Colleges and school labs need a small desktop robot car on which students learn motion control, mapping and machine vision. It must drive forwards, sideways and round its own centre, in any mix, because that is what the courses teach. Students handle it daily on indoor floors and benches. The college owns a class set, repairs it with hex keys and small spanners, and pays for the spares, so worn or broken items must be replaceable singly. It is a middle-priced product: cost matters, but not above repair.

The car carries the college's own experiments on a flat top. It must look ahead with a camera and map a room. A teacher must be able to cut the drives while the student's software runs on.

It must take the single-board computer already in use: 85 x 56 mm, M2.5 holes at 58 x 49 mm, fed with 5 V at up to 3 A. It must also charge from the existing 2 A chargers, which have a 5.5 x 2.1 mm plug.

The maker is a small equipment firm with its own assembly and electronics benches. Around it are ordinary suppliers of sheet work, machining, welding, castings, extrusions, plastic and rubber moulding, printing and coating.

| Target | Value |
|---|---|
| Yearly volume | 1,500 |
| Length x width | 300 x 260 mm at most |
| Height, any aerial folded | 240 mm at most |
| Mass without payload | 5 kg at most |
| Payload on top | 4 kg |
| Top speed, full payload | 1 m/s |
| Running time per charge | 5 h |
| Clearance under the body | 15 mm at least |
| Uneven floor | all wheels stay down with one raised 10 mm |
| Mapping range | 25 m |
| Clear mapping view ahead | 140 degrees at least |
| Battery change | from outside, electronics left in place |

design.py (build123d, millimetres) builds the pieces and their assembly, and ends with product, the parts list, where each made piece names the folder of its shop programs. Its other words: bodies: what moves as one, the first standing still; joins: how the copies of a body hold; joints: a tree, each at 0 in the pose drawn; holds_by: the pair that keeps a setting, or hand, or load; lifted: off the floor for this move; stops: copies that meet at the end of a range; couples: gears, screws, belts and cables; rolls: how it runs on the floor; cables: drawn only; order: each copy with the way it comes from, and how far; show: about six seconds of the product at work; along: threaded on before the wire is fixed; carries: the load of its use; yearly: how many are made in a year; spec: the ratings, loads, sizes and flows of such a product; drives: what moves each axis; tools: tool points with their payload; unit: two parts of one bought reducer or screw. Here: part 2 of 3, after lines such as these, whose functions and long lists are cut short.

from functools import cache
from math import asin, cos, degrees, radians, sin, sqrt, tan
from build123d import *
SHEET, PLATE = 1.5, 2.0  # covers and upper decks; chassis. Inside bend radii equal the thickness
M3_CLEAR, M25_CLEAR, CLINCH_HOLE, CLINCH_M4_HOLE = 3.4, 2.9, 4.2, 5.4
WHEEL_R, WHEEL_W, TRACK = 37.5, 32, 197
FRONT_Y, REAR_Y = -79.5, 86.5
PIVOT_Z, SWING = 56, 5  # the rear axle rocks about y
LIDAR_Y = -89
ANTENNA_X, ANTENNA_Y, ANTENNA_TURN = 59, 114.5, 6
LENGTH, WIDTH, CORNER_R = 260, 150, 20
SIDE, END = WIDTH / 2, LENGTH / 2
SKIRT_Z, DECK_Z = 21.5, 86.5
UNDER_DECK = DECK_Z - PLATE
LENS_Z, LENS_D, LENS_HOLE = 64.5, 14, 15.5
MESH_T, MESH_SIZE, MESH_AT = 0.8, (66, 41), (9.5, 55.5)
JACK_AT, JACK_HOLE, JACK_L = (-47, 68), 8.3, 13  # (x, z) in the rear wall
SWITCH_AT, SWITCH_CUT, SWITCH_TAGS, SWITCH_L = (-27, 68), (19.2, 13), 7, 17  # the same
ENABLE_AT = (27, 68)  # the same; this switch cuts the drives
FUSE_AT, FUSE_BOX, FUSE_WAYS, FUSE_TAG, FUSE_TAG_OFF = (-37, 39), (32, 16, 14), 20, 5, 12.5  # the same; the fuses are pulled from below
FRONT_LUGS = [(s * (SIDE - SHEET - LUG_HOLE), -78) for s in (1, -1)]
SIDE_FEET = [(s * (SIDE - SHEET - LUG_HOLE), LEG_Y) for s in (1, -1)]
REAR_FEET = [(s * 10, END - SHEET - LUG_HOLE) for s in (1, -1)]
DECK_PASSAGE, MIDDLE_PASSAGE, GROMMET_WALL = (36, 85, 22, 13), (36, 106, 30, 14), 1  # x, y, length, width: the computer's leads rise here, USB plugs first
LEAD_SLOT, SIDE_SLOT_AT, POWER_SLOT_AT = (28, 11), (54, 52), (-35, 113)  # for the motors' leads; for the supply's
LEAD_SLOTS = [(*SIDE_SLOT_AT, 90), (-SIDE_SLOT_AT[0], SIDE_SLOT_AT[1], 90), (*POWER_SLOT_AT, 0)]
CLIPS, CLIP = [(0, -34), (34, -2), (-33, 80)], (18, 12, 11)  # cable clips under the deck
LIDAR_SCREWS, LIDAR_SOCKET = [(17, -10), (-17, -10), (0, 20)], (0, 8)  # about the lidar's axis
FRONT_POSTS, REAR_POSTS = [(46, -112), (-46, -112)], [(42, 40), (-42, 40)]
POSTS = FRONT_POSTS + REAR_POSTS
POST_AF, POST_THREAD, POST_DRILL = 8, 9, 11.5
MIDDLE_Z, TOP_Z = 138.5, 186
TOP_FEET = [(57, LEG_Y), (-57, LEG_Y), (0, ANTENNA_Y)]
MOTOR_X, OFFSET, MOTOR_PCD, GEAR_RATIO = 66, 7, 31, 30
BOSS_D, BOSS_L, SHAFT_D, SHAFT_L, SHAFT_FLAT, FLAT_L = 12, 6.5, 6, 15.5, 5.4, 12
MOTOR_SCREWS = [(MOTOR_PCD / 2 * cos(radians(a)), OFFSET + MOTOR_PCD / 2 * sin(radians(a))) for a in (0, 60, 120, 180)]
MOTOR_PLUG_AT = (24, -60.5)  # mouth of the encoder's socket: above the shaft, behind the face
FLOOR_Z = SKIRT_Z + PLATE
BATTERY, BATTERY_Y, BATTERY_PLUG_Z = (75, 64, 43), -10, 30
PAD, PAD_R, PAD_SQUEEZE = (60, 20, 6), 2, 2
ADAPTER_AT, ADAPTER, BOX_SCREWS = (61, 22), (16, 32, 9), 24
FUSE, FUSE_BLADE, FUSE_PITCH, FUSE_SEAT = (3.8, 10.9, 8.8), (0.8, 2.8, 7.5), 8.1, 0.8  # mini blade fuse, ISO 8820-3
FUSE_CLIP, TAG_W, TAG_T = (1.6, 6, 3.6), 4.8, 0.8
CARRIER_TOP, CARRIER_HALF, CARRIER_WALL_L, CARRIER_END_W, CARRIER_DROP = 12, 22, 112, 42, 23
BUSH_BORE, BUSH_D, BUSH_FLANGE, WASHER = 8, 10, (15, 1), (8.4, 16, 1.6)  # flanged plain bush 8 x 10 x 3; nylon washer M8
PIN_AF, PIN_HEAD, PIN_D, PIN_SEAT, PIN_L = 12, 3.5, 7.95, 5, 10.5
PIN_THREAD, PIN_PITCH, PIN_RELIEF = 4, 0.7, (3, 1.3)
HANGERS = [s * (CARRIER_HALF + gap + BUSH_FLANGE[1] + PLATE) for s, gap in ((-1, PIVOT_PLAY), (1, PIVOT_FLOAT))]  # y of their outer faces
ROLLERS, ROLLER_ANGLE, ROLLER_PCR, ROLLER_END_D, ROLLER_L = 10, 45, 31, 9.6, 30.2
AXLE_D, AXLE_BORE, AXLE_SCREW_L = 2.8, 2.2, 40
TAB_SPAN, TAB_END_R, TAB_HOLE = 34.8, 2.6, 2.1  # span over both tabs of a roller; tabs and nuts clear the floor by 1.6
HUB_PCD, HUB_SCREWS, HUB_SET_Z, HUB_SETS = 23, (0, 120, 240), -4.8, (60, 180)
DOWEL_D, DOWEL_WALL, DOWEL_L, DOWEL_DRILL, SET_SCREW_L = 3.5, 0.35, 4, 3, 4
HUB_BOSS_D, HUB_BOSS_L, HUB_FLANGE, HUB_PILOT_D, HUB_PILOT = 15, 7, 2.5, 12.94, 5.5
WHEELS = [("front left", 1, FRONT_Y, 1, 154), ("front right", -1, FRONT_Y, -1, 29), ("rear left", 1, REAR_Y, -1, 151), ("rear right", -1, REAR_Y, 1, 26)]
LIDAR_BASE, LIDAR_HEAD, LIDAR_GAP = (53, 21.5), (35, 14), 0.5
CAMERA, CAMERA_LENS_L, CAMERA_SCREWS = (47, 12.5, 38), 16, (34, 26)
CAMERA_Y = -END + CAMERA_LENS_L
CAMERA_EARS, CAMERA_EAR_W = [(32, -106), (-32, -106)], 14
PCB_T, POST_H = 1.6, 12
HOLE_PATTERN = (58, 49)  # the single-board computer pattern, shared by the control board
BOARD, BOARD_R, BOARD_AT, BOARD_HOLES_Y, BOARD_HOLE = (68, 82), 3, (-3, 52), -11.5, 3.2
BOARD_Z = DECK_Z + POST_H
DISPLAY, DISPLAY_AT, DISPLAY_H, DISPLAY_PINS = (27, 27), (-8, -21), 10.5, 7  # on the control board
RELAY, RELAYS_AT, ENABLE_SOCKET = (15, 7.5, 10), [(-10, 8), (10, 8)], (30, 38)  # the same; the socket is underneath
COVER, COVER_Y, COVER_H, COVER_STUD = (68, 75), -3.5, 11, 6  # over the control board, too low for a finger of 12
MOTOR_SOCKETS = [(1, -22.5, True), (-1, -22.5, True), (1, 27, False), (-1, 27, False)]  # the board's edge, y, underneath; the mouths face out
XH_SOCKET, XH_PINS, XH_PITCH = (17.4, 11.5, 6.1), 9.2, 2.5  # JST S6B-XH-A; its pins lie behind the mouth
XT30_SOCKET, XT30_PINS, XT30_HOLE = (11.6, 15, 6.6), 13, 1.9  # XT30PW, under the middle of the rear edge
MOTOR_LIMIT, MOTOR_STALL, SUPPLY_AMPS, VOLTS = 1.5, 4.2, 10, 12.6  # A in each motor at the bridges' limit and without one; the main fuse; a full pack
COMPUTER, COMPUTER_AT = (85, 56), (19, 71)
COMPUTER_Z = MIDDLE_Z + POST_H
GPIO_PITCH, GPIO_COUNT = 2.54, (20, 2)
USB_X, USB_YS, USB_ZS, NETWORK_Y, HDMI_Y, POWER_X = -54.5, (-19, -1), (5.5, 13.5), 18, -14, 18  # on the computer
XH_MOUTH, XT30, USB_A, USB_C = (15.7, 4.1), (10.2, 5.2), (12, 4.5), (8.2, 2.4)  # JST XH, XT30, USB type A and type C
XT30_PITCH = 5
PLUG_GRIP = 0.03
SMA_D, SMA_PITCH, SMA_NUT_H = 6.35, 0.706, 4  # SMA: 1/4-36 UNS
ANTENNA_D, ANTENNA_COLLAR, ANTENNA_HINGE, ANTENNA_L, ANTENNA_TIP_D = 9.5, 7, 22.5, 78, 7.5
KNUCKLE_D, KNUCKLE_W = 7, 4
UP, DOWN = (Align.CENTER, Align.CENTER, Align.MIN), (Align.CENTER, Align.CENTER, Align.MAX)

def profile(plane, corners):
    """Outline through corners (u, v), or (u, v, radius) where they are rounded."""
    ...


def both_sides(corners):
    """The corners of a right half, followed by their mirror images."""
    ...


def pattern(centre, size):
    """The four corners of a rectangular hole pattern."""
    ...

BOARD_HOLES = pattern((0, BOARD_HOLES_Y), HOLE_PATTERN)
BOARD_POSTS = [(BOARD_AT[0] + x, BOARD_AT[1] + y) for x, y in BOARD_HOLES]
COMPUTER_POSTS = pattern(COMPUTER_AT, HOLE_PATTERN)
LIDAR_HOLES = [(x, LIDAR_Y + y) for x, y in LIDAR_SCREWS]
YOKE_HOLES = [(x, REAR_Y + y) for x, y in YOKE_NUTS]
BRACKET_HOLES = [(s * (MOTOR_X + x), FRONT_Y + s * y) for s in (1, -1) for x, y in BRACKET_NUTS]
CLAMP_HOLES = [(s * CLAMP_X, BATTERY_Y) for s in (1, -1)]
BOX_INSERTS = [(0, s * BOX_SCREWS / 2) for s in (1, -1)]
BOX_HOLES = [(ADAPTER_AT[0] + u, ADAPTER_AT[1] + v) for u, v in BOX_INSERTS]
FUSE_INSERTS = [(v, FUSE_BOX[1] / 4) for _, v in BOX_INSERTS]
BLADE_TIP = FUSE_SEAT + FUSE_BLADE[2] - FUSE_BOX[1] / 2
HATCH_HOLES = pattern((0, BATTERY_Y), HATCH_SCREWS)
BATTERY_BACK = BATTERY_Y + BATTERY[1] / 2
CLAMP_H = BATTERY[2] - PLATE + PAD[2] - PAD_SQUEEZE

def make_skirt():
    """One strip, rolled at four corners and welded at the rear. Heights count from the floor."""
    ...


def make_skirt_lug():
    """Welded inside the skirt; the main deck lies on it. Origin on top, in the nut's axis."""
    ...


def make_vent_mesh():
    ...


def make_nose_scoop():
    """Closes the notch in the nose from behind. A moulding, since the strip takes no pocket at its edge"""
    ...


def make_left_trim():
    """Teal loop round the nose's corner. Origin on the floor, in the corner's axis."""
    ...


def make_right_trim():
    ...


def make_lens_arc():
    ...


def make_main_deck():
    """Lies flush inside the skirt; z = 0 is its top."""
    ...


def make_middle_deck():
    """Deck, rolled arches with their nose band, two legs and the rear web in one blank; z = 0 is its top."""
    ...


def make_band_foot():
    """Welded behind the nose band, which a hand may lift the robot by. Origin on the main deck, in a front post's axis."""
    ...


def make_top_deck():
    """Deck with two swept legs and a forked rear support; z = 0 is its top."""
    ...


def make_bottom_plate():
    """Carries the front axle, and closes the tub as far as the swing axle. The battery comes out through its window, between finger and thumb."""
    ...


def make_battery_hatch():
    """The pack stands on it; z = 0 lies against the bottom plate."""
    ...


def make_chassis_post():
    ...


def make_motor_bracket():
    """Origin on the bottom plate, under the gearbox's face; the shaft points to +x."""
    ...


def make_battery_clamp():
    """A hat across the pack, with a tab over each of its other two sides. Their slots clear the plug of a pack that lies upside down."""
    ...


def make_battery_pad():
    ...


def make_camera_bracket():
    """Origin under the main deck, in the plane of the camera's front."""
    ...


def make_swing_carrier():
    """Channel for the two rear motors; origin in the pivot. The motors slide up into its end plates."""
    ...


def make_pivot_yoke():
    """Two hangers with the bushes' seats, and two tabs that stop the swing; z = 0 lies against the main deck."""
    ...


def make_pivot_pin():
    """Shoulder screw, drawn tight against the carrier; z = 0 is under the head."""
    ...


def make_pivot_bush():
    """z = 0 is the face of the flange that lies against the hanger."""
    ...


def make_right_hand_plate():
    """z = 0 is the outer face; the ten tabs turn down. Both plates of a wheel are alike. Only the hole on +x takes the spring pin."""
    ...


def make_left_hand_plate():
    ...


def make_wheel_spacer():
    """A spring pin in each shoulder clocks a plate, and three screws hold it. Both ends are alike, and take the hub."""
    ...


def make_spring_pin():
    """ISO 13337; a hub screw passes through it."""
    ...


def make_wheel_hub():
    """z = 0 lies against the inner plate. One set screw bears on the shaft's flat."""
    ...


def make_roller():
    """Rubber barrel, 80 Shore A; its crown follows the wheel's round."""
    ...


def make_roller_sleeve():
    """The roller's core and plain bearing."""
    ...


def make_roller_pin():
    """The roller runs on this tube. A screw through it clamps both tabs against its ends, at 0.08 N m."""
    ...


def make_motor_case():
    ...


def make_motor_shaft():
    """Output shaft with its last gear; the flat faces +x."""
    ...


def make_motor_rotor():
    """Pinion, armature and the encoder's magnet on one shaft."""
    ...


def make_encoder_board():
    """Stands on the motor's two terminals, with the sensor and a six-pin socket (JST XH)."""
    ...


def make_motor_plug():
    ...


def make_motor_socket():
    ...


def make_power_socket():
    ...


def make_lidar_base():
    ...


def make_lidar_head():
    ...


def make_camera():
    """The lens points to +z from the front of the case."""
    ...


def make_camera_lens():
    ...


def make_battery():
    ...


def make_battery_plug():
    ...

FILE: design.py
def holder_contact(ways, row):
    """Clips on one row of the fuses' blades, with a strip to their tag."""
    row_z = (FUSE_BOX[2] + row * FUSE_PITCH) / 2
    behind, before = (Align.CENTER, Align.MIN, Align.CENTER), (Align.CENTER, Align.MAX, Align.CENTER)
    with BuildPart() as contact:
        with Locations((0, BLADE_TIP, row_z)):
            Box((ways - 1) * FUSE_WAYS + FUSE_CLIP[0], TAG_T, FUSE_CLIP[2], align=behind)
            Box(TAG_W, TAG_T, FUSE_TAG_OFF - row_z, align=(Align.CENTER, Align.MIN, Align.MIN))
            with GridLocations(FUSE_WAYS, 0, ways, 1):
                Box(*FUSE_CLIP, align=before)
                Box(FUSE_BLADE[0] - PLUG_GRIP, FUSE_CLIP[1], FUSE_BLADE[1], align=before, mode=Mode.SUBTRACT)
        with Locations((0, BLADE_TIP, FUSE_TAG_OFF)):
            Box(TAG_W, FUSE_BOX[1] / 2 + FUSE_TAG - BLADE_TIP, TAG_T, align=behind)
    return contact.part


def make_fuse_contact():
    return holder_contact(1, 1)


def make_fuse_feed():
    return holder_contact(2, -1)


def make_fuse_holder():
    """Two ways on one feed. z = 0 lies against the wall; the mouths look to -y, the three tags to +y."""
    width, high, deep = FUSE_BOX
    feed, contact = make_fuse_feed(), make_fuse_contact()
    with BuildPart() as holder:
        Box(width, high, deep, align=UP)
        fillet(holder.edges().filter_by(Axis.Y), 1)
        with Locations(*FUSE_INSERTS):
            Cylinder(1.25, 5.5, align=UP, mode=Mode.SUBTRACT)
        add(feed, mode=Mode.SUBTRACT)
        with GridLocations(FUSE_WAYS, 0, 2, 1):
            add(contact, mode=Mode.SUBTRACT)
        with Locations(Pos(0, -high / 2, deep / 2) * Rot(-90, 0, 0)), GridLocations(FUSE_WAYS, 0, 2, 1):
            Box(FUSE[0] + 0.2, FUSE[1] + 0.2, FUSE_SEAT, align=UP, mode=Mode.SUBTRACT)
            with Locations((0, 0, FUSE_SEAT)), GridLocations(0, FUSE_PITCH, 1, 2):
                Box(FUSE_BLADE[0] + 0.2, FUSE_BLADE[1] + 0.2, FUSE_BLADE[2], align=UP, mode=Mode.SUBTRACT)
    return holder.part


def make_charge_diode():
    """Ideal-diode module; its outlet stands on the holder's tag at z = 0, its inlet is bent onto the socket's pin, and a strip joins the sleeve."""
    reach = JACK_AT[1] - FUSE_AT[1] - FUSE_BOX[1] / 2 - FUSE_TAG
    with BuildPart() as diode:
        Cylinder(0.65, reach, align=UP)
        with Locations((0, 0, 2)):
            Box(10, 3.2, 9.5, align=UP)
        with Locations((-3.7, 1.3, 11)):
            Box(0.8, 3.4, reach - 10.5, align=UP)
        with Locations((0, 0, reach)):
            Box(1.3, 2 * (SHEET + FUSE_TAG_OFF - JACK_L), 1.3)
    return diode.part


def make_fuse():
    with BuildPart() as fuse:
        Box(*FUSE, align=UP)
        with Locations((0, 0, FUSE[2])), GridLocations(0, FUSE_PITCH, 1, 2):
            Box(*FUSE_BLADE, align=UP)
    return fuse.part


def make_cable_clip():
    """z = 0 sticks to the deck."""
    with BuildPart() as clip:
        Box(*CLIP, align=DOWN)
        with Locations((0, 0, -1)):
            Box(CLIP[0] - 2, CLIP[1], CLIP[2] - 2, align=DOWN, mode=Mode.SUBTRACT)
        with Locations((CLIP[0] / 2, 0, -2)):  # the leads snap in here
            Box(4, CLIP[1], 1, mode=Mode.SUBTRACT)
    return clip.part


def grommet(length, width, sheet):
    """Lines a slot; z = 0 is the top of the sheet."""
    with BuildPart() as ring:
        for grown, top, high in ((2 * GROMMET_WALL, GROMMET_WALL, GROMMET_WALL), (0, 0, sheet), (GROMMET_WALL, -sheet, GROMMET_WALL)):
            with BuildSketch(Plane.XY.offset(top)):
                SlotOverall(length + grown, width + grown)
                SlotOverall(length - 2 * GROMMET_WALL, width - 2 * GROMMET_WALL, mode=Mode.SUBTRACT)
            extrude(amount=-high)
    return ring.part


def make_lidar_adapter():
    """A small case with two M2.5 inserts in its floor."""
    with BuildPart() as box:
        Box(*ADAPTER, align=UP)
        fillet(box.edges().filter_by(Axis.Z), 1.5)
        with Locations(*BOX_INSERTS):
            Cylinder(1.25, 6, align=UP, mode=Mode.SUBTRACT)
    return box.part


def make_main_switch():
    with BuildPart() as switch:
        Box(21, 15, 1.5, align=UP)
        Box(19, 12.7, 11, align=DOWN)
        with GridLocations(SWITCH_TAGS, 0, 2, 1):
            Box(TAG_T, TAG_W, SWITCH_L, align=DOWN)
        extrude(profile(Plane.XZ, [(-8.3, 1.5), (8.3, 1.5), (8.3, 4), (-8.3, 2)]), amount=5, both=True)
        for s in (1, -1):  # barbs behind the panel
            extrude(profile(Plane.XZ, [(s * 9.5, -SHEET), (s * 10.2, -SHEET), (s * 9.5, -7)]), amount=3, both=True)
    return switch.part


def make_charge_socket():
    with BuildPart() as socket:
        Cylinder(5, 2, align=UP)
        Cylinder(4, 8, align=DOWN)
        Cylinder(3.25, JACK_L, align=DOWN)
        with Locations((0, 0, 2)):
            Cylinder(2.85, 10, align=DOWN, mode=Mode.SUBTRACT)
        Cylinder(1, 9, align=DOWN)
    return socket.part


def make_control_board():
    with BuildPart() as board:
        with BuildSketch():
            RectangleRounded(*BOARD, BOARD_R)
            with Locations(*BOARD_HOLES):
                Circle(BOARD_HOLE / 2, mode=Mode.SUBTRACT)
            with Locations((0, BOARD[1] / 2 - XT30_PINS)), GridLocations(XT30_PITCH, 0, 2, 1):
                Circle(XT30_HOLE / 2, mode=Mode.SUBTRACT)
        extrude(amount=PCB_T)
    return board.part


def make_brake_relay():
    with BuildPart() as relay:
        Box(*RELAY, align=UP)
        chamfer(relay.edges().group_by(Axis.Z)[-1], 0.4)
    return relay.part


def make_board_cover():
    """Keeps fingers off the control board; the display stands in its window. z = 0 lies on the posts."""
    with BuildPart() as cover:
        with BuildSketch():
            with Locations((0, COVER_Y)):
                RectangleRounded(*COVER, BOARD_R)
            with Locations(DISPLAY_AT):
                RectangleRounded(DISPLAY[0] + 1, DISPLAY[1] + 1, 1, mode=Mode.SUBTRACT)
            with Locations(*BOARD_HOLES):
                Circle(M3_CLEAR / 2, mode=Mode.SUBTRACT)
        extrude(amount=SHEET)
    return cover.part


def make_display():
    """0.96 inch OLED module on its header and a foot."""
    with BuildPart() as display:
        with Locations((0, 0, DISPLAY_H)):
            Box(*DISPLAY, 1.2, align=DOWN)
            with Locations((0, 1, 0)):
                Box(DISPLAY[0] - 0.5, 19, 1.4, align=UP)
        with Locations((0, 1.5 - DISPLAY[1] / 2)):
            Box(DISPLAY_PINS * GPIO_PITCH, GPIO_PITCH, DISPLAY_H, align=UP)
            with GridLocations(GPIO_PITCH, 0, DISPLAY_PINS, 1):
                Box(0.64, 0.64, DISPLAY_H + 1.2, align=UP)
        with Locations((2 - DISPLAY[0] / 2, DISPLAY[1] / 2 - 2)):
            Cylinder(1.5, DISPLAY_H, align=UP)
    return display.part


def make_computer_board():
    """Origin in the middle of its hole pattern, on the underside."""
    with BuildPart() as board:
        with BuildSketch():
            with Locations((-10, 0)):
                RectangleRounded(*COMPUTER, 3)
            with GridLocations(*HOLE_PATTERN, 2, 2):
                Circle(1.35, mode=Mode.SUBTRACT)
            with Locations((0, -HOLE_PATTERN[1] / 2)), GridLocations(GPIO_PITCH, GPIO_PITCH, *GPIO_COUNT):
                Rectangle(0.8, 0.8, mode=Mode.SUBTRACT)
        extrude(amount=PCB_T)
        for x, y, size in ((0, 2, (16, 16, 7.9)), (28, 8, (8, 14, 3)), (POWER_X, COMPUTER[1] / 2 - 3.5, (9, 7, 3.4))):  # processor, card slot, USB-C
            with Locations((x, y, PCB_T)):
                Box(*size, align=UP)
        with Locations((POWER_X, COMPUTER[1] / 2, PCB_T + 1.7)):
            Box(USB_C[0], 12, USB_C[1], mode=Mode.SUBTRACT)
    return board.part


def make_heat_sink():
    with BuildPart() as sink:
        with Locations((0, 3.5, 9.5)):
            Box(HOLE_PATTERN[0] + 7, COMPUTER[1] - 7, 3, align=UP)
        with Locations((0, 0, PCB_T)), GridLocations(*HOLE_PATTERN, 2, 2):
            Box(7, 7, 12.5 - PCB_T, align=UP)
            Cylinder(1.25, 6, align=UP, mode=Mode.SUBTRACT)
        with Locations((-1, 12, 12.5)):
            Box(50, 9, 2.5, align=UP)
        with Locations((16, -4, 12.5)):
            Box(20, 18, 2, align=DOWN, mode=Mode.SUBTRACT)
    return sink.part


def make_header_block():
    with BuildPart() as block:
        with BuildSketch():
            Rectangle(GPIO_PITCH * GPIO_COUNT[0], GPIO_PITCH * GPIO_COUNT[1])
            with GridLocations(GPIO_PITCH, GPIO_PITCH, *GPIO_COUNT):
                Rectangle(0.8, 0.8, mode=Mode.SUBTRACT)
            with GridLocations(GPIO_PITCH, GPIO_PITCH * GPIO_COUNT[1], GPIO_COUNT[0] - 1, 2):  # break-off notches
                Rectangle(0.5, 0.5, rotation=45, mode=Mode.SUBTRACT)
        extrude(amount=2.8)
    return block.part


def make_header_pins():
    with BuildPart() as pins:
        Box(GPIO_PITCH * GPIO_COUNT[0] - 1, GPIO_PITCH + 1, 0.2, align=UP)
        with Locations((0, 0, -3.2)), GridLocations(GPIO_PITCH, GPIO_PITCH, *GPIO_COUNT):
            Box(0.8, 0.8, 13, align=UP)
    return pins.part


def make_usb_socket():
    """Two USB-A ports, one above the other; the mouths face -x."""
    with BuildPart() as socket:
        Box(17.5, 14.5, 16, align=(Align.MIN, Align.CENTER, Align.MIN))
        with Locations(*[(0, 0, z - PCB_T) for z in USB_ZS]):
            Box(20, *USB_A, mode=Mode.SUBTRACT)
            with Locations((4.5, 0, 0)), GridLocations(0, 14.5, 1, 2):  # spring tabs, lanced from the shell
                Box(5, 0.8, 2.4, mode=Mode.SUBTRACT)
    return socket.part


def make_network_socket():
    with BuildPart() as socket:
        Box(21, 16, 13.5, align=(Align.MIN, Align.CENTER, Align.MIN))
        with Locations((0, 0, 7)):
            Box(28, 11.7, 8, mode=Mode.SUBTRACT)
    return socket.part


def make_hdmi_socket():
    """HDMI type A; the mouth faces +x."""
    with BuildPart() as socket:
        extrude(profile(Plane.YZ, both_sides([(5.2, 0), (7.6, 2.4), (7.6, 6.4, 0.8)])), amount=11, dir=(-1, 0, 0))
        extrude(profile(Plane.YZ, both_sides([(4.9, 0.8), (6.8, 2.7), (6.8, 5.6)])), amount=9, dir=(-1, 0, 0), mode=Mode.SUBTRACT)
        with Locations((-5.5, 0, 3.7)):
            Box(9, 11, 1.2)
    return socket.part


def make_usb_plug():
    with BuildPart() as plug:
        Box(14, 15, 7.4, align=(Align.MAX, Align.CENTER, Align.CENTER))
        fillet(plug.edges().filter_by(Axis.X), 2)
        Box(10, USB_A[0] + PLUG_GRIP, USB_A[1], align=(Align.MIN, Align.CENTER, Align.CENTER))
    return plug.part


def make_power_plug():
    """USB-C, angled; the lead leaves downward."""
    with BuildPart() as plug:
        Box(11, 10, 6.5, align=(Align.CENTER, Align.MIN, Align.CENTER))
        fillet(plug.edges().filter_by(Axis.Y), 2)
        Box(USB_C[0] + PLUG_GRIP, 6, USB_C[1], align=(Align.CENTER, Align.MAX, Align.CENTER))
    return plug.part


# ---- Antenna, bought
def make_sma_bulkhead():
    """z = 0 lies against the underside of the deck."""
    with BuildPart() as bulkhead:
        with BuildSketch():
            RegularPolygon(4, 6, major_radius=False)
        extrude(amount=-2)
        Cylinder(2.5, 4.5, align=DOWN)
        Cylinder(SMA_D / 2, 10, align=UP)
    return bulkhead.part


def make_sma_nut():
    with BuildPart() as ring:
        with BuildSketch():
            RegularPolygon(4, 6, major_radius=False)
            Circle(SMA_D / 2, mode=Mode.SUBTRACT)
        extrude(amount=SMA_NUT_H)
    return ring.part


def make_antenna_collar():
    with BuildPart() as collar:
        Cylinder(ANTENNA_D / 2, ANTENNA_COLLAR, align=UP)
        Cylinder(SMA_D / 2, 5.2, align=UP, mode=Mode.SUBTRACT)
        Hole(2)
    return collar.part


def make_antenna_stem():
    """Swivels on the collar; its tongue carries the rod."""
    hinge, r = ANTENNA_HINGE - ANTENNA_COLLAR, ANTENNA_D / 2
    with BuildPart() as stem:
        Cylinder(r - 0.5, hinge - r - 0.1, align=UP)
        Cylinder(2, 1.5, align=DOWN)
        Box(KNUCKLE_W, KNUCKLE_D, hinge, align=UP)
        with Locations((0, 0, hinge)):
            Cylinder(KNUCKLE_D / 2, KNUCKLE_W, rotation=(0, 90, 0))
            Cylinder(1, ANTENNA_D, rotation=(0, 90, 0), mode=Mode.SUBTRACT)
    return stem.part


def make_antenna_rod():
    """Origin in the hinge; it points to -y."""
    r, tip = ANTENNA_D / 2, ANTENNA_TIP_D / 2
    with BuildPart() as rod:
        outline = [(0, r), (r, r, r - 0.5), (r, -20), (tip, 12 - ANTENNA_L), (tip, -ANTENNA_L, tip - 0.5), (0, -ANTENNA_L)]
        revolve(profile(Plane.XY, outline), Axis.Y)
        with Locations(*[(0, y - ANTENNA_L, 0) for y in (9, 11)]):
            Torus(tip + 0.1, 0.4, rotation=(90, 0, 0), mode=Mode.SUBTRACT)
        with Locations((0, -KNUCKLE_D / 2 - 0.3, KNUCKLE_D / 2 + 0.3)):
            Box(KNUCKLE_W, 12, 12, align=(Align.CENTER, Align.MIN, Align.MAX), mode=Mode.SUBTRACT)
        Cylinder(1, 8, rotation=(0, 90, 0))
    return rod.part


# ---- Standard fasteners
def button_screw(d, length):
    """ISO 7380"""
    head, high, key = {2.5: (4.7, 1.4, 1.5), 3: (5.7, 1.65, 2)}[d]
    with BuildPart() as screw:
        with BuildSketch(Plane.XZ):
            with BuildLine():
                Polyline((0.2 * head, high), (0, high), (0, -length), (0.38 * d, -length), (d / 2, 0.12 * d - length), (d / 2, 0), (head / 2, 0), (head / 2, 0.15 * high))
                RadiusArc((head / 2, 0.15 * high), (0.2 * head, high), -0.6 * head)
            make_face()
        revolve(axis=Axis.Z)
        with BuildSketch(Plane.XY.offset(high)):
            RegularPolygon(key / 2, 6, major_radius=False)
        extrude(amount=-0.65 * high, mode=Mode.SUBTRACT)
    return screw.part


def make_roller_screw():
    """ISO 4762 M2"""
    with BuildPart() as screw:
        revolve(profile(Plane.XZ, [(0, 2), (1.75, 2), (1.9, 1.8), (1.9, 0), (1, 0), (1, 0.25 - AXLE_SCREW_L), (0.75, -AXLE_SCREW_L), (0, -AXLE_SCREW_L)]), Axis.Z)
        with BuildSketch(Plane.XY.offset(2)):
            RegularPolygon(0.75, 6, major_radius=False)
        extrude(amount=-1.1, mode=Mode.SUBTRACT)
    return screw.part


def nut(d, af, high, collar=0):
    """Hexagon nut; with a collar, ISO 10511"""
    with BuildPart() as body:
        with BuildSketch():
            RegularPolygon(af / 2, 6, major_radius=False)
        extrude(amount=high)
        if collar:
            Cylinder(0.47 * af, high + collar, align=UP)
        Hole(d / 2)
    return body.part


def make_pivot_washer():
    with BuildPart() as washer:
        Cylinder(WASHER[1] / 2, WASHER[2], align=UP)
        Hole(WASHER[0] / 2)
    return washer.part


def clinch_nut(d):
    body_d, high, shank = {3: (6.3, 1.5, CLINCH_HOLE), 4: (7.9, 2, CLINCH_M4_HOLE)}[d]
    with BuildPart() as body:
        Cylinder(body_d / 2, high, align=UP)
        Cylinder(shank / 2, 0.9, align=DOWN)
        Hole(d / 2)
    return body.part


def make_set_screw():
    with BuildPart() as screw:
        Cylinder(1.5, SET_SCREW_L, align=DOWN)
        chamfer(screw.edges().group_by(Axis.Z)[0], 0.35)
        with BuildSketch():
            RegularPolygon(0.75, 6, major_radius=False)
        extrude(amount=-2, mode=Mode.SUBTRACT)
    return screw.part


def make_board_post():
    return nut(3, 4.7, POST_H)


def make_cover_post():
    """Its stud holds the control board down; z = 0 lies on the board."""
    with BuildPart() as post:
        with BuildSketch():
            RegularPolygon(2.75, 6, major_radius=False)
        extrude(amount=COVER_H)
        with Locations((0, 0, COVER_H)):
            Cylinder(1.5, COVER_STUD, align=DOWN, mode=Mode.SUBTRACT)
        Cylinder(1.5, COVER_STUD, align=DOWN)
    return post.part


def make_computer_post():
    with BuildPart() as post:
        with BuildSketch():
            RegularPolygon(2.25, 6, major_radius=False)
        extrude(amount=POST_H)
        Cylinder(1.25, POST_H + 6, align=UP)
        Cylinder(1.25, 6, align=UP, mode=Mode.SUBTRACT)
    return post.part


# ---- Places
FLIP = Rot(180, 0, 0)


def at(points, z, turn=Rot()):
    return [Pos(x, y, z) * turn for x, y in points]


def facing(origin, way, x_dir=None):
    return Plane(origin, x_dir=x_dir, z_dir=way).location


WHEEL_AT = [facing((s * TRACK / 2, y, WHEEL_R), (s, 0, 0), (0, s, 0)) * Rot(0, 0, angle) for _, s, y, _, angle in WHEELS]
MOTOR_AT = [facing((s * MOTOR_X, y, WHEEL_R), (s, 0, 0), (0, s, 0)) for _, s, y, _, _ in WHEELS]
HUB_AT = [w * Pos(0, 0, -WHEEL_W / 2) for w in WHEEL_AT]
ROLLER_AT = [w * Rot(0, 0, k * 360 / ROLLERS) * Pos(ROLLER_PCR, 0, 0) * Rot(-hand * ROLLER_ANGLE, 0, 0) for w, (*_, hand, _) in zip(WHEEL_AT, WHEELS) for k in range(ROLLERS)]
PLATE_AT = {hand: [w * turn * Pos(0, 0, WHEEL_W / 2) for w, wheel in zip(WHEEL_AT, WHEELS) if wheel[3] == hand for turn in (Rot(), FLIP)] for hand in (1, -1)}
SET_SCREW_AT = [h * Pos(0, 0, HUB_SET_Z) * Rot(0, 0, angle) * Rot(0, 90, 0) * Pos(0, 0, SET_SCREW_L + tip) for h in HUB_AT for angle, tip in zip(HUB_SETS, (SHAFT_FLAT - SHAFT_D / 2, SHAFT_D / 2 - 0.015))]
PIVOT_AT = [facing((0, REAR_Y + s * CARRIER_HALF, PIVOT_Z), (0, s, 0), (1, 0, 0)) for s in (-1, 1)]
BUSH_AT = [p * Pos(0, 0, abs(y) - PLATE - CARRIER_HALF) for p, y in zip(PIVOT_AT, HANGERS)]
FUSE_PLACE = facing((FUSE_AT[0], END - SHEET, FUSE_AT[1]), (0, -1, 0), (1, 0, 0))
FUSES_AT = [FUSE_PLACE * Pos(s * FUSE_WAYS / 2, FUSE_SEAT - FUSE_BOX[1] / 2 - FUSE[2], FUSE_BOX[2] / 2) * Rot(-90, 0, 0) for s in (1, -1)]
FUSE_TAGS = [(FUSE_AT[0] + s * FUSE_WAYS / 2, END - SHEET - FUSE_TAG_OFF, FUSE_AT[1] + FUSE_BOX[1] / 2 + FUSE_TAG) for s in (1, 0, -1)]  # main, feed, charge

LUG_AT = [Pos(x, y, UNDER_DECK) * Rot(0, 0, 0 if x > 0 else 180) for x, y in FRONT_LUGS + SIDE_FEET] + at(REAR_FEET, UNDER_DECK, Rot(0, 0, 90))
CAMERA_PLACE = facing((0, CAMERA_Y, LENS_Z), (0, -1, 0), (1, 0, 0))
BOARD_PLACE, COMPUTER_PLACE = Pos(*BOARD_AT, BOARD_Z), Pos(*COMPUTER_AT, COMPUTER_Z)
SOCKET_AT = [BOARD_PLACE * Pos(s * BOARD[0] / 2, y, 0 if under else PCB_T) * Rot(0, 0, -90 * s) * Rot(0, 180 * under, 0) for s, y, under in MOTOR_SOCKETS]
PLUG_AT = [*[m * Pos(0, *MOTOR_PLUG_AT) * Rot(-90, 0, 0) for m in MOTOR_AT], *[p * Pos(0, 0, XH_SOCKET[2] / 2) * Rot(-90, 0, 0) for p in SOCKET_AT]]
INLET_PLACE = BOARD_PLACE * Pos(0, BOARD[1] / 2) * Rot(0, 180, 0)
XT30_AT = [Pos(0, BATTERY_BACK, BATTERY_PLUG_Z), INLET_PLACE * Pos(0, 0, XT30_SOCKET[2] / 2)]
ANTENNA_PLACE = Pos(ANTENNA_X, ANTENNA_Y, TOP_Z + SMA_NUT_H) * Rot(0, 0, ANTENNA_TURN)
USB_PLUGS = [(USB_YS[1], USB_ZS[0]), (USB_YS[1], USB_ZS[1]), (USB_YS[0], USB_ZS[1])]  # control board, camera, lidar

if __name__ == "__main__":
    m3x5, m3x6, m3x8, m25x6, m25x10, m25x12 = button_screw(3, 5), button_screw(3, 6), button_screw(3, 8), button_screw(2.5, 6), button_screw(2.5, 10), button_screw(2.5, 12)
    clinch, set_screw, m2_nut, m4_clinch = clinch_nut(3), make_set_screw(), nut(2, 4, 1.6, 0.6), clinch_nut(4)
    lug, mesh, lens_arc, post, bracket = make_skirt_lug(), make_vent_mesh(), make_lens_arc(), make_chassis_post(), make_motor_bracket()
    right_plate, left_plate, spacer, hub = make_right_hand_plate(), make_left_hand_plate(), make_wheel_spacer(), make_wheel_hub()
    roller, sleeve, roller_pin, roller_screw = make_roller(), make_roller_sleeve(), make_roller_pin(), make_roller_screw()
    case, shaft, rotor, encoder, motor_plug = make_motor_case(), make_motor_shaft(), make_motor_rotor(), make_encoder_board(), make_motor_plug()
    bush, pivot_pin, fuse, xt30_plug, motor_socket = make_pivot_bush(), make_pivot_pin(), make_fuse(), make_battery_plug(), make_motor_socket()
    band_foot, spring_pin, slot_grommet, clip, fuse_contact = make_band_foot(), make_spring_pin(), grommet(*LEAD_SLOT, PLATE), make_cable_clip(), make_fuse_contact()
    board_post, computer_post, usb_socket, usb_plug = make_board_post(), make_computer_post(), make_usb_socket(), make_usb_plug()
    cover_post, relay = make_cover_post(), make_brake_relay()
    assembly = Compound(children=[
        Pos(0, 0, 0) * make_skirt(),  # Skirt-1
        *[p * lug for p in LUG_AT],  # Skirt lug
        *[p * Pos(0, 0, -SHEET) * FLIP * clinch for p in LUG_AT],  # Lug nut
        *[facing((s * (SIDE - SHEET), *MESH_AT), (-s, 0, 0), (0, -s, 0)) * mesh for s in (1, -1)],  # Vent mesh
        Pos(0, SHEET - END, SKIRT_Z) * make_nose_scoop(),  # Nose scoop-1
        Pos(SIDE - CORNER_R, CORNER_R - END, 0) * make_left_trim(),  # Left trim-1
        Pos(CORNER_R - SIDE, CORNER_R - END, 0) * make_right_trim(),  # Right trim-1
        *[facing((0, -END, LENS_Z), (0, -1, 0), (s, 0, 0)) * lens_arc for s in (1, -1)],  # Lens arc
        facing((JACK_AT[0], END, JACK_AT[1]), (0, 1, 0)) * make_charge_socket(),  # Charge socket-1
        facing((JACK_AT[0], END - SHEET, JACK_AT[1]), (0, -1, 0), (1, 0, 0)) * nut(8, 13, 4),  # Socket nut-1
        facing((SWITCH_AT[0], END, SWITCH_AT[1]), (0, 1, 0), (1, 0, 0)) * make_main_switch(),  # Main switch-1
        facing((ENABLE_AT[0], END, ENABLE_AT[1]), (0, 1, 0), (1, 0, 0)) * make_main_switch(),  # Enable switch-1
        FUSE_PLACE * make_fuse_holder(),  # Fuse holder-1
        FUSE_PLACE * make_fuse_feed(),  # Fuse feed-1
        *[FUSE_PLACE * Pos(s * FUSE_WAYS / 2, 0) * fuse_contact for s in (1, -1)],  # Fuse contact
        FUSES_AT[0] * fuse,  # Fuse-1
        FUSES_AT[1] * fuse,  # Charge fuse-1
        Pos(*FUSE_TAGS[2]) * make_charge_diode(),  # Charge diode-1
        Pos(0, 0, DECK_Z) * make_main_deck(),  # Main deck-1
        Pos(*DECK_PASSAGE[:2], DECK_Z) * grommet(*DECK_PASSAGE[2:], PLATE),  # Lower grommet-1
        *[Pos(x, y, DECK_Z) * Rot(0, 0, angle) * slot_grommet for x, y, angle in LEAD_SLOTS],  # Slot grommet
        *[p * clip for p in at(CLIPS, UNDER_DECK)],  # Cable clip
        *[p * m3x6 for p in at(FRONT_LUGS + CAMERA_EARS + YOKE_HOLES, DECK_Z)],  # Deck screw
        Pos(0, LIDAR_Y, DECK_Z) * make_lidar_base(),  # Lidar base-1
        Pos(0, LIDAR_Y, DECK_Z + LIDAR_BASE[1] + LIDAR_GAP) * make_lidar_head(),  # Lidar head-1
        *[p * m25x6 for p in at(LIDAR_HOLES, UNDER_DECK, FLIP)],  # Lidar screw
        Pos(0, CAMERA_Y, UNDER_DECK) * make_camera_bracket(),  # Camera bracket-1
        *[p * clinch for p in at(CAMERA_EARS, UNDER_DECK - SHEET, FLIP)],  # Camera nut
        CAMERA_PLACE * make_camera(),  # Camera-1
        CAMERA_PLACE * Pos(0, 0, CAMERA_LENS_L - 2) * make_camera_lens(),  # Camera lens-1
        *[CAMERA_PLACE * p * m25x6 for p in at(pattern((0, 0), CAMERA_SCREWS), SHEET)],  # Camera screw
        *[p * post for p in at(POSTS, FLOOR_Z)],  # Chassis post
        *[p * m3x8 for p in at(FRONT_POSTS, DECK_Z + SHEET) + at(REAR_POSTS, DECK_Z) + at(POSTS, SKIRT_Z, FLIP)],  # Post screw
        Pos(0, 0, SKIRT_Z) * make_bottom_plate(),  # Bottom plate-1
        *[Pos(s * MOTOR_X, FRONT_Y, FLOOR_Z) * Rot(0, 0, 90 - 90 * s) * bracket for s in (1, -1)],  # Motor bracket
        *[p * clinch for p in at(BRACKET_HOLES, FLOOR_Z + PLATE)],  # Bracket nut
        *[p * m3x6 for p in at(BRACKET_HOLES + CLAMP_HOLES, SKIRT_Z, FLIP)],  # Floor screw
        Pos(0, BATTERY_Y, SKIRT_Z) * make_battery(),  # Battery-1
        *[p * xt30_plug for p in XT30_AT],  # Battery plug
        Pos(0, 0, SKIRT_Z) * make_battery_hatch(),  # Battery hatch-1
        *[p * clinch for p in at(HATCH_HOLES, FLOOR_Z)],  # Hatch nut
        *[p * m3x6 for p in at(HATCH_HOLES, SKIRT_Z - SHEET, FLIP)],  # Hatch screw
        Pos(0, BATTERY_Y, FLOOR_Z + CLAMP_H - PAD[2]) * make_battery_pad(),  # Battery pad-1
        Pos(0, BATTERY_Y, FLOOR_Z) * make_battery_clamp(),  # Battery clamp-1
        *[p * clinch for p in at(CLAMP_HOLES, FLOOR_Z + SHEET)],  # Clamp nut
        Pos(*ADAPTER_AT, FLOOR_Z) * make_lidar_adapter(),  # Lidar adapter-1
        *[p * m25x6 for p in at(BOX_HOLES, SKIRT_Z, FLIP) + [FUSE_PLACE * q for q in at(FUSE_INSERTS, -SHEET, FLIP)]],  # Box screw
        Pos(0, REAR_Y, UNDER_DECK) * make_pivot_yoke(),  # Pivot yoke-1
        *[p * clinch for p in at(YOKE_HOLES, UNDER_DECK - PLATE, FLIP)],  # Yoke nut
        Pos(0, REAR_Y, PIVOT_Z) * make_swing_carrier(),  # Swing carrier-1
        *[p * bush for p in BUSH_AT],  # Pivot bush
        *[p * Pos(0, 0, PIN_SEAT) * pivot_pin for p in PIVOT_AT],  # Pivot pin
        PIVOT_AT[0] * Pos(0, 0, PIN_SEAT - WASHER[2]) * make_pivot_washer(),  # Pivot washer-1
        *[p * Pos(0, 0, -PLATE) * FLIP * m4_clinch for p in PIVOT_AT],  # Pivot nut
        *[m * case for m in MOTOR_AT],  # Motor case
        *[w * Pos(0, 0, MOTOR_X - TRACK / 2) * Rot(0, 0, HUB_SETS[0]) * shaft for w in WHEEL_AT],  # Motor shaft
        *[m * Pos(0, OFFSET) * rotor for m in MOTOR_AT],  # Motor rotor
        *[m * encoder for m in MOTOR_AT],  # Encoder board
        *[p * motor_plug for p in PLUG_AT],  # Motor plug
        *[m * p * m3x5 for m in MOTOR_AT for p in at(MOTOR_SCREWS, PLATE)],  # Motor screw
        *[h * hub for h in HUB_AT],  # Wheel hub
        *[p * set_screw for p in SET_SCREW_AT],  # Set screw
        *[h * Rot(0, 0, a) * Pos(HUB_PCD / 2, 0, -HUB_FLANGE) * FLIP * m25x12 for h in HUB_AT for a in HUB_SCREWS],  # Hub screw
        *[w * Rot(0, 0, a) * Pos(HUB_PCD / 2, 0, WHEEL_W / 2) * m25x10 for w in WHEEL_AT for a in HUB_SCREWS],  # Plate screw
        *[w * spacer for w in WHEEL_AT],  # Wheel spacer
        *[w * turn * Pos(HUB_PCD / 2, 0, WHEEL_W / 2) * spring_pin for w in WHEEL_AT for turn in (Rot(), FLIP)],  # Spring pin
        *[p * right_plate for p in PLATE_AT[1]],  # Right-hand plate
        *[p * left_plate for p in PLATE_AT[-1]],  # Left-hand plate
        *[p * roller for p in ROLLER_AT],  # Roller
        *[p * sleeve for p in ROLLER_AT],  # Roller sleeve
        *[p * roller_pin for p in ROLLER_AT],  # Roller pin
        *[p * Pos(0, 0, TAB_SPAN / 2) * roller_screw for p in ROLLER_AT],  # Roller screw
        *[p * Pos(0, 0, -TAB_SPAN / 2) * FLIP * m2_nut for p in ROLLER_AT],  # Roller nut
        *[p * board_post for p in at(BOARD_POSTS, DECK_Z)],  # Board post
        *[p * m3x6 for p in at(BOARD_POSTS, UNDER_DECK, FLIP) + at(BOARD_POSTS, BOARD_Z + PCB_T + COVER_H + SHEET)],  # Board screw
        *[p * cover_post for p in at(BOARD_POSTS, BOARD_Z + PCB_T)],  # Cover post
        BOARD_PLACE * Pos(0, 0, PCB_T + COVER_H) * make_board_cover(),  # Board cover-1
        *[BOARD_PLACE * Pos(*p, PCB_T) * relay for p in RELAYS_AT],  # Brake relay
        BOARD_PLACE * make_control_board(),  # Control board-1
        BOARD_PLACE * Pos(*DISPLAY_AT, PCB_T) * make_display(),  # Display-1
        *[p * motor_socket for p in SOCKET_AT],  # Motor socket
        INLET_PLACE * make_power_socket(),  # Power socket-1
        Pos(0, 0, MIDDLE_Z) * make_middle_deck(),  # Middle deck-1
        *[p * band_foot for p in at(FRONT_POSTS, DECK_Z)],  # Band foot
        Pos(*MIDDLE_PASSAGE[:2], MIDDLE_Z) * grommet(*MIDDLE_PASSAGE[2:], SHEET),  # Upper grommet-1
        *[p * m3x8 for p in at(SIDE_FEET + REAR_FEET, DECK_Z + SHEET)],  # Leg screw
        *[p * clinch for p in at(TOP_FEET, MIDDLE_Z - SHEET, FLIP)],  # Deck nut
        *[p * computer_post for p in at(COMPUTER_POSTS, MIDDLE_Z)],  # Computer post
        *[p * m25x6 for p in at(COMPUTER_POSTS, MIDDLE_Z - SHEET, FLIP)],  # Computer screw
        COMPUTER_PLACE * make_computer_board(),  # Computer board-1
        COMPUTER_PLACE * make_heat_sink(),  # Heat sink-1
        COMPUTER_PLACE * Pos(0, -HOLE_PATTERN[1] / 2, PCB_T) * make_header_pins(),  # Header pins-1
        COMPUTER_PLACE * Pos(0, -HOLE_PATTERN[1] / 2, PCB_T + 0.2) * make_header_block(),  # Header block-1
        *[COMPUTER_PLACE * Pos(USB_X, y, PCB_T) * usb_socket for y in USB_YS],  # USB socket
        COMPUTER_PLACE * Pos(USB_X, NETWORK_Y, PCB_T) * make_network_socket(),  # Network socket-1
        COMPUTER_PLACE * Pos(HOLE_PATTERN[0] / 2 + 4.5, HDMI_Y + 1, PCB_T) * make_hdmi_socket(),  # HDMI socket-1
        *[COMPUTER_PLACE * Pos(USB_X, y, z) * usb_plug for y, z in USB_PLUGS],  # USB plug
        COMPUTER_PLACE * Pos(POWER_X, COMPUTER[1] / 2, PCB_T + 1.7) * make_power_plug(),  # Power plug-1
        Pos(0, 0, TOP_Z) * make_top_deck(),  # Top deck-1
        *[p * m3x5 for p in at(TOP_FEET, MIDDLE_Z + SHEET)],  # Top screw
        Pos(ANTENNA_X, ANTENNA_Y, TOP_Z - SHEET) * make_sma_bulkhead(),  # SMA bulkhead-1
        Pos(ANTENNA_X, ANTENNA_Y, TOP_Z) * make_sma_nut(),  # SMA nut-1
        ANTENNA_PLACE * make_antenna_collar(),  # Antenna collar-1
        ANTENNA_PLACE * Pos(0, 0, ANTENNA_COLLAR) * make_antenna_stem(),  # Antenna stem-1
        ANTENNA_PLACE * Pos(0, 0, ANTENNA_HINGE) * make_antenna_rod(),  # Antenna rod-1
    ])


# ---- The product
def copies(piece, first, last=None):
    """Copies first to last of a piece; with one number, all of so many."""
    return [f"{piece}-{n}" for n in (range(first, last + 1) if last else range(1, first + 1))]


def share(piece, k, each):
    """The copies of a piece that belong to wheel k (from 0)."""
    return copies(piece, k * each + 1, (k + 1) * each)


def plates(k):
    hand = WHEELS[k][3]
    return share("Right-hand plate" if hand > 0 else "Left-hand plate", sum(w[3] == hand for w in WHEELS[:k]), 2)


def point(place, *local):
    return [round(v, 4) for v in (place * Pos(*local)).position]


def heading(place, *local):
    return [round(v, 6) for v in (place * Pos(*local)).position - place.position]


def put(names, way, travel, **more):
    return {"put": [names] if isinstance(names, str) else names, "from": list(way), "travel": travel, **more}


def made(name, material, finish, **more):
    return {name: {"folder": name.lower().replace(" ", "_").replace("-", "_"), "material": material, "finish": finish, **more}}


def bought(name, kind, finish, material, grams, **more):
    return {name: {"bought": kind, "finish": finish, "material": material, "grams": grams, **more}}


def thread(d, pitch, start, end, male=False):
    return {"male": male, "d": d, "pitch": pitch, "from": list(start), "to": list(end)}


def lead(d, finish, corners, swinging=0):
    """A cable along straight runs and round bends; its first so many points ride on the swing axle."""
    corners = [Vector(c) for c in corners]
    ways = [(b - a).normalized() for a, b in zip(corners, corners[1:])]
    stops = [(corners[0], ways[0])]
    for corner, a, b in zip(corners[1:], ways, ways[1:]):
        setback = 3.4 * d * tan(radians(a.get_angle(b)) / 2)
        stops += [(corner - a * setback, a), (corner + b * setback, b)]
    stops.append((corners[-1], ways[-1]))
    stops = [s for s, after in zip(stops, [*stops[1:], None]) if not after or s is stops[0] or (after[0] - s[0]).dot(s[1]) > 1]
    return {"d": d, "finish": finish, "through": [["swing axle" if n < swinging else "frame", [round(v, 2) for v in p], [round(v, 4) for v in way]] for n, (p, way) in enumerate(stops)]}


def wheel_steps(k):
    out, back, n = heading(WHEEL_AT[k], 0, 0, 1), heading(WHEEL_AT[k], 0, 0, -1), k + 1
    steps = [{"put": [f"Wheel spacer-{n}"]}, put(f"Spring pin-{2 * n - 1}", out, 6), put(f"Spring pin-{2 * n}", back, 6), put(plates(k)[0], out, 12), put(plates(k)[1], back, 12),
             put(f"Wheel hub-{n}", back, 12), put(share("Hub screw", k, 3), back, 16), put(share("Plate screw", k, 3), out, 14)]
    for r in range(k * ROLLERS, (k + 1) * ROLLERS):  # the rubber is cured round its sleeve, not pushed on
        along = heading(ROLLER_AT[r], 0, 0, 1)
        steps += [{"group": f"roller {r + 1}", "steps": [{"put": [f"Roller sleeve-{r + 1}"]}, put(f"Roller-{r + 1}", along, 35), put(f"Roller pin-{r + 1}", along, 35)]},
                  put(f"@roller {r + 1}", heading(ROLLER_AT[r], 1, 0, 0), 15),
                  put(f"Roller screw-{r + 1}", along, AXLE_SCREW_L + 2), put(f"Roller nut-{r + 1}", heading(ROLLER_AT[r], 0, 0, -1), 7)]
    return [{"group": f"{WHEELS[k][0]} wheel", "steps": steps}, put(f"@{WHEELS[k][0]} wheel", out, 20),
            *[put(f"Set screw-{s + 1}", heading(SET_SCREW_AT[s], 0, 0, 1), 6) for s in (2 * k, 2 * k + 1)]]


def gearmotor(k):
    return [f"{piece}-{k + 1}" for piece in ("Motor case", "Motor shaft", "Motor rotor", "Encoder board")]


def front_drive_steps(k):
    side = WHEELS[k][1]
    return [{"group": f"front drive {k + 1}", "steps": [{"put": [f"Motor bracket-{k + 1}"]}, put(share("Bracket nut", k, 4), ABOVE, 5),
                                                        put(gearmotor(k), (-side, 0, 0), 30), put(share("Motor screw", k, 4), (side, 0, 0), 8)]},
            put(f"@front drive {k + 1}", ABOVE, 20), put(share("Floor screw", k, 4), BELOW, 8)]


def motor_lead(k):
    """From the encoder up through the deck's side slot, and from the side into the control board."""
    start, end, side = point(PLUG_AT[k], 0, 0, 2.5), point(PLUG_AT[k + 4], 0, 0, 2.5), WHEELS[k][1]
    x, y = side * SIDE_SLOT_AT[0], SIDE_SLOT_AT[1] + (-1 if k < 2 else 7)
    below = [(start[0], 0, 77), (x, 25, 68), (x, y, 68)] if k < 2 else [(side * 22, 68, 77), (x, y, 72)]
    return lead(3.5, "black rubber", [start, (*start[:2], 77), *below, (x, y, end[2]), (end[0] + side * 12, *end[1:]), end], swinging=int(k > 1))


def battery_lead(finish, x, inset, onward):
    """From the pack's plug round a loop, which lets the pack out by 60 before it is unplugged, and over the swing axle."""
    turn, over = 45 - inset, CLIPS[2][0] - 4 + inset
    loop = [(x, BATTERY_BACK - 6, BATTERY_PLUG_Z), (x, turn, BATTERY_PLUG_Z), (31 - inset, turn, BATTERY_PLUG_Z), (31 - inset, turn - 5, 58 - inset), (over, turn - 5, 58 - inset)]
    return lead(2.4, finish, [*loop, (over, 56, 79.5), (over, 96, 79.5), *onward])


def usb_lead(k, corners):
    """From the given corners up through the middle deck, and round the computer into its plug k."""
    x, y, z = point(COMPUTER_PLACE, USB_X - 14, *USB_PLUGS[k])
    rise_x, rise_y, high, turn_x = 25.5 + 3.1 * k, MIDDLE_PASSAGE[1], 160 + 4 * k, x - 12 - 4 * (k > 1)
    return lead(3, "black rubber", [*corners, (rise_x, rise_y, 126), (rise_x, rise_y, high), (turn_x, rise_y, high), (turn_x, y, z), (x, y, z)])


ABOVE, BELOW, FRONT, BACK = (0, 0, 1), (0, 0, -1), (0, -1, 0), (0, 1, 0)
BLACK, TEAL, STEEL, FRAME_STEEL, DECK_ALLOY = "#2b2b2d paint", "#2fb4bf plastic", "steel DC01", "mild steel S235", "aluminium 5052-H32"
MOTOR = "DC motor 12 V 4 W with 37 mm gearbox 30:1 and 500-line encoder, 4.2 A stall"
LIDAR = "time-of-flight lidar 5 V 1 W, 25 m, with brushless motor 6 to 12 rev/s"
CAMERA_UNIT = "USB camera 720p 5 V 0.6 W"
COMPUTER_UNIT = "single-board computer 85 x 56, 5 V 10 W, with heat-sink case"
HOLDER = "holder for two mini blade fuses with a common feed, 30 A"
ANTENNA = "dipole antenna 2.4 GHz, RP-SMA, with friction swivel and hinge"
ANTENNA_AT = point(ANTENNA_PLACE, 0, 0, ANTENNA_HINGE)
LIVE_TAG, SWITCHED_TAG = [(SWITCH_AT[0] + s * SWITCH_TAGS / 2, END - SWITCH_L + 2, SWITCH_AT[1] - s * 2.4) for s in (1, -1)]
PLUS_X, MINUS_X = -XT30_PITCH / 2, XT30_PITCH / 2
INLET_PLUS, INLET_MINUS = [point(XT30_AT[1], x, -6, 0) for x in (PLUS_X, MINUS_X)]
CLINCH_HOSTS = {"Lug nut": copies("Skirt lug", 6), "Camera nut": ["Camera bracket-1"] * 2, "Bracket nut": ["Motor bracket-1"] * 4 + ["Motor bracket-2"] * 4,
                "Clamp nut": ["Battery clamp-1"] * 2, "Hatch nut": ["Bottom plate-1"] * 4, "Yoke nut": ["Pivot yoke-1"] * 4, "Deck nut": ["Middle deck-1"] * 3}
# Pivot pins and motor, hub, plate, yoke and set screws go in with medium thread locker. Lidar, camera, adapter and fuse holder have brass inserts.
SCREWS = {"Hatch screw": "M3x6", "Deck screw": "M3x6", "Lidar screw": "M2.5x6", "Camera screw": "M2.5x6", "Post screw": "M3x8", "Floor screw": "M3x6", "Box screw": "M2.5x6", "Motor screw": "M3x5",
          "Hub screw": "M2.5x12", "Plate screw": "M2.5x10", "Board screw": "M3x6", "Leg screw": "M3x8", "Computer screw": "M2.5x6", "Top screw": "M3x5"}
COMPUTER_PARTS = ["Computer board-1", "Heat sink-1", "Header pins-1", "Header block-1", *copies("USB socket", 2), "Network socket-1", "HDMI socket-1"]
HOLDER_CONTACTS = ["Fuse feed-1", *copies("Fuse contact", 2)]
WHEEL_NAMES = [f"{w[0]} wheel" for w in WHEELS]
RATED, STALL, WHEEL_RPM = 0.1, 0.5, 345  # N m at the wheel; 345 rpm gives 1.35 m/s. With full load, straight on takes 0.024 and sideways 0.093
PEAK = round(STALL * MOTOR_LIMIT / MOTOR_STALL, 2)  # at the bridges' current limit

product = {
    "name": "Desktop mecanum teaching robot",
    "yearly": 1500,
    "pieces": {
        **made("Skirt", STEEL, BLACK), **made("Skirt lug", STEEL, BLACK), **made("Vent mesh", STEEL, BLACK), **made("Main deck", STEEL, BLACK),
        **made("Nose scoop", "ABS", "#2b2b2d plastic"), **made("Left trim", "ABS", TEAL), **made("Right trim", "ABS", TEAL), **made("Lens arc", "ABS", TEAL),
        **made("Middle deck", DECK_ALLOY, BLACK), **made("Top deck", DECK_ALLOY, BLACK), **made("Band foot", DECK_ALLOY, BLACK), **made("Battery hatch", STEEL, BLACK),
        **made("Bottom plate", FRAME_STEEL, BLACK), **made("Motor bracket", FRAME_STEEL, BLACK), **made("Battery clamp", STEEL, BLACK), **made("Camera bracket", STEEL, BLACK),
        **made("Swing carrier", FRAME_STEEL, BLACK), **made("Pivot yoke", FRAME_STEEL, BLACK), **made("Battery pad", "foam", "black foam"),
        **made("Chassis post", "aluminium 6061-T6", "aluminium", threads=[thread(3, 0.5, (0, 0, z), (0, 0, z + s * POST_THREAD)) for z, s in ((0, 1), (UNDER_DECK - FLOOR_Z, -1))]),
        **made("Pivot pin", "free-cutting steel 11SMnPb30", "blackened steel", threads=[thread(PIN_THREAD, PIN_PITCH, (0, 0, -PIN_SEAT - PIN_RELIEF[1]), (0, 0, -PIN_L), True)]),
        **made("Right-hand plate", "steel S500MC", "zinc steel"), **made("Left-hand plate", "steel S500MC", "zinc steel"),
        **made("Wheel spacer", "aluminium 6061-T6", "aluminium"), **made("Wheel hub", "aluminium 6061-T6", "aluminium"),
        **made("Roller", "rubber NBR", "black rubber"), **made("Roller sleeve", "brass C260", "brass"),
        **made("Roller pin", "stainless steel 304", "steel"),
        **made("Control board", "FR4", "green"), **made("Board cover", "ABS", "#2b2b2d plastic"),
        **bought("Motor case", MOTOR, "zinc steel", "steel", 115, threads=[thread(3, 0.5, (x, y, 0), (x, y, -4)) for x, y in MOTOR_SCREWS]),
        **bought("Motor shaft", MOTOR, "steel", "steel", 14), **bought("Motor rotor", MOTOR, "dark grey steel", "steel", 38),
        **bought("Encoder board", MOTOR, "green plastic", "FR4", 4), **bought("Motor plug", "plug JST XHP-6, keyed, 3 A", "white plastic", "PA6", 0.4),
        **bought("Motor socket", "socket JST S6B-XH-A, side entry, keyed, 3 A", "white plastic", "PA6", 1), **bought("Power socket", "socket XT30PW, side entry, keyed, 15 A", "yellow plastic", "PA6", 2),
        **bought("Pivot bush", "flanged plain bush 8 x 10 x 3, self-lubricating polymer", "dark grey plastic", "PA6", 0.3),
        **bought("Lidar base", LIDAR, "#1e1e20 plastic", "PC", 42, threads=[thread(2.5, 0.45, (x, y, 0), (x, y, 6)) for x, y in LIDAR_SCREWS]),
        **bought("Lidar head", LIDAR, "#1e1e20 plastic", "PC", 18),
        **bought("Camera", CAMERA_UNIT, "#2b2b2d plastic", "ABS", 49, threads=[thread(2.5, 0.45, (x, y, 0), (x, y, -6)) for x, y in pattern((0, 0), CAMERA_SCREWS)]),
        **bought("Camera lens", CAMERA_UNIT, "#66666a plastic", "glass", 1),
        **bought("Battery", "lithium-ion battery pack 3S 12.6 V 9.6 Ah 15 A, with protection board, thermistor and XT30 socket", "blue plastic", "PVC", 450),
        **bought("Battery plug", "plug XT30, keyed, 15 A", "yellow plastic", "PA6", 1), **bought("Fuse", f"mini blade fuse {SUPPLY_AMPS} A 32 V", "red plastic", "PA6", 0.5),

        **bought("Charge fuse", "mini blade fuse 3 A 32 V", "#7a4fb0 plastic", "PA6", 0.5), **bought("Charge diode", "ideal-diode module 12 V 5 A, 0.02 V drop, blocks 30 V", "green plastic", "FR4", 1.5),
        **bought("Fuse holder", HOLDER, "black plastic", "PA6", 7, threads=[thread(2.5, 0.45, (x, y, 0), (x, y, 5.5)) for x, y in FUSE_INSERTS]),
        **bought("Fuse feed", HOLDER, "brass", "brass", 1.5), **bought("Fuse contact", HOLDER, "brass", "brass", 0.6),
        **{name: {"bought": f"oblong grommet {length} x {width}", "finish": "black rubber", "material": "rubber", "grams": 0.5}
           for name, (length, width) in (("Lower grommet", DECK_PASSAGE[2:]), ("Upper grommet", MIDDLE_PASSAGE[2:]), ("Slot grommet", LEAD_SLOT))},
        **bought("Cable clip", "self-adhesive cable clip 16 x 9", "black plastic", "PA6", 0.8), **bought("Spring pin", "slotted spring pin 3.5 x 4, light duty", "steel", "stainless spring steel 301", 0.1),
        **bought("Lidar adapter", "USB serial adapter 5 V", "black plastic", "ABS", 6, threads=[thread(2.5, 0.45, (x, y, 0), (x, y, 6)) for x, y in BOX_INSERTS]),
        **bought("Main switch", "snap-in rocker switch 12 V 16 A", "black plastic", "PA6", 5),
        **bought("Enable switch", "snap-in rocker switch 12 V 16 A, red", "red plastic", "PA6", 5),
        **bought("Brake relay", "relay 12 V 0.14 W, two changeover contacts 5 A", "black plastic", "PA6", 2),
        **bought("Cover post", "hexagon spacer M3 x 11 + 6", "brass", "brass", 2.4,
                 threads=[thread(3, 0.5, (0, 0, COVER_H), (0, 0, COVER_H - COVER_STUD)), thread(3, 0.5, (0, 0, 0), (0, 0, -COVER_STUD), True)]),
        "Charge socket": {"bought": "JACK 5.5x2.1"}, "Socket nut": {"bought": "ISO4035 M8x1"},
        **bought("Display", "OLED display module 0.96 inch, 3.3 V", "#22262e plastic", "FR4", 4),
        **bought("Computer board", COMPUTER_UNIT, "#23262b plastic", "FR4", 30),
        **bought("Heat sink", COMPUTER_UNIT, BLACK, "aluminium", 32, threads=[thread(2.5, 0.45, (x, y, PCB_T), (x, y, PCB_T + 6)) for x, y in pattern((0, 0), HOLE_PATTERN)]),
        **bought("Header pins", COMPUTER_UNIT, "chrome", "brass", 2), **bought("Header block", COMPUTER_UNIT, "#c8702e plastic", "PBT-GF30", 1),
        **bought("USB socket", COMPUTER_UNIT, "chrome", "steel", 4), **bought("Network socket", COMPUTER_UNIT, "chrome", "steel", 5), **bought("HDMI socket", COMPUTER_UNIT, "steel", "steel", 2),
        **bought("USB plug", "USB-A plug, moulded on its lead", "black plastic", "PVC", 5), **bought("Power plug", "USB-C plug 5 V 3 A, angled, moulded on its lead", "black plastic", "PVC", 3),
        **bought("SMA bulkhead", "RP-SMA bulkhead on a coaxial lead", "gold", "brass", 3, threads=[thread(SMA_D, SMA_PITCH, (0, 0, 0), (0, 0, 10), True)]),
        **bought("SMA nut", "nut 1/4-36 UNS", "gold", "brass", 1, threads=[thread(SMA_D, SMA_PITCH, (0, 0, 0), (0, 0, SMA_NUT_H))]),
        **bought("Antenna collar", ANTENNA, "#2b2b2d plastic", "PC", 2, threads=[thread(SMA_D, SMA_PITCH, (0, 0, 0), (0, 0, 5.2))]),
        **bought("Antenna stem", ANTENNA, "#2b2b2d plastic", "PC", 1), **bought("Antenna rod", ANTENNA, "#2b2b2d plastic", "PC", 5),
        **bought("Board post", "hexagon spacer M3 x 12, tapped through", "brass", "brass", 1.2, threads=[thread(3, 0.5, (0, 0, 0), (0, 0, POST_H))]),
        **bought("Computer post", "hexagon spacer M2.5 x 12 + 6, black anodised", BLACK, "aluminium", 0.6,
                 threads=[thread(2.5, 0.45, (0, 0, 0), (0, 0, 6)), thread(2.5, 0.45, (0, 0, POST_H), (0, 0, POST_H + 6), True)]),
        **{name: {"bought": f"ISO7380 {size}", "finish": "blackened steel"} for name, size in SCREWS.items()},
        **{name: {"bought": "CLINCH M3"} for name in CLINCH_HOSTS},
        "Set screw": {"bought": "ISO4026 M3x4"}, "Pivot washer": {"bought": "NYLON M8"}, "Pivot nut": {"bought": "CLINCH M4"},
        "Roller screw": {"bought": f"ISO4762 M2x{AXLE_SCREW_L}", "finish": "steel"}, "Roller nut": {"bought": "ISO10511 M2"},
    },
    "bodies": {
        "frame": ["Main deck-1"],
        "swing axle": ["Swing carrier-1", *copies("Pivot pin", 2), *copies("Pivot nut", 2), "Pivot washer-1",
                       *[c for piece in ("Motor case", "Encoder board", "Motor plug") for c in copies(piece, 3, 4)], *copies("Motor screw", 9, 16)],
        **{name: [f"Motor shaft-{k + 1}", f"Wheel hub-{k + 1}", f"Wheel spacer-{k + 1}", *plates(k), *share("Set screw", k, 2), *share("Hub screw", k, 3), *share("Plate screw", k, 3),
                  *share("Spring pin", k, 2), *share("Roller pin", k, ROLLERS), *share("Roller screw", k, ROLLERS), *share("Roller nut", k, ROLLERS)] for k, name in enumerate(WHEEL_NAMES)},
        **{f"{w[0]} rotor": [f"Motor rotor-{k + 1}"] for k, w in enumerate(WHEELS)},
        **{f"roller {r}": [f"Roller-{r}", f"Roller sleeve-{r}"] for r in range(1, 4 * ROLLERS + 1)},
        "lidar head": ["Lidar head-1"], "antenna stem": ["Antenna stem-1"], "antenna rod": ["Antenna rod-1"],
    },
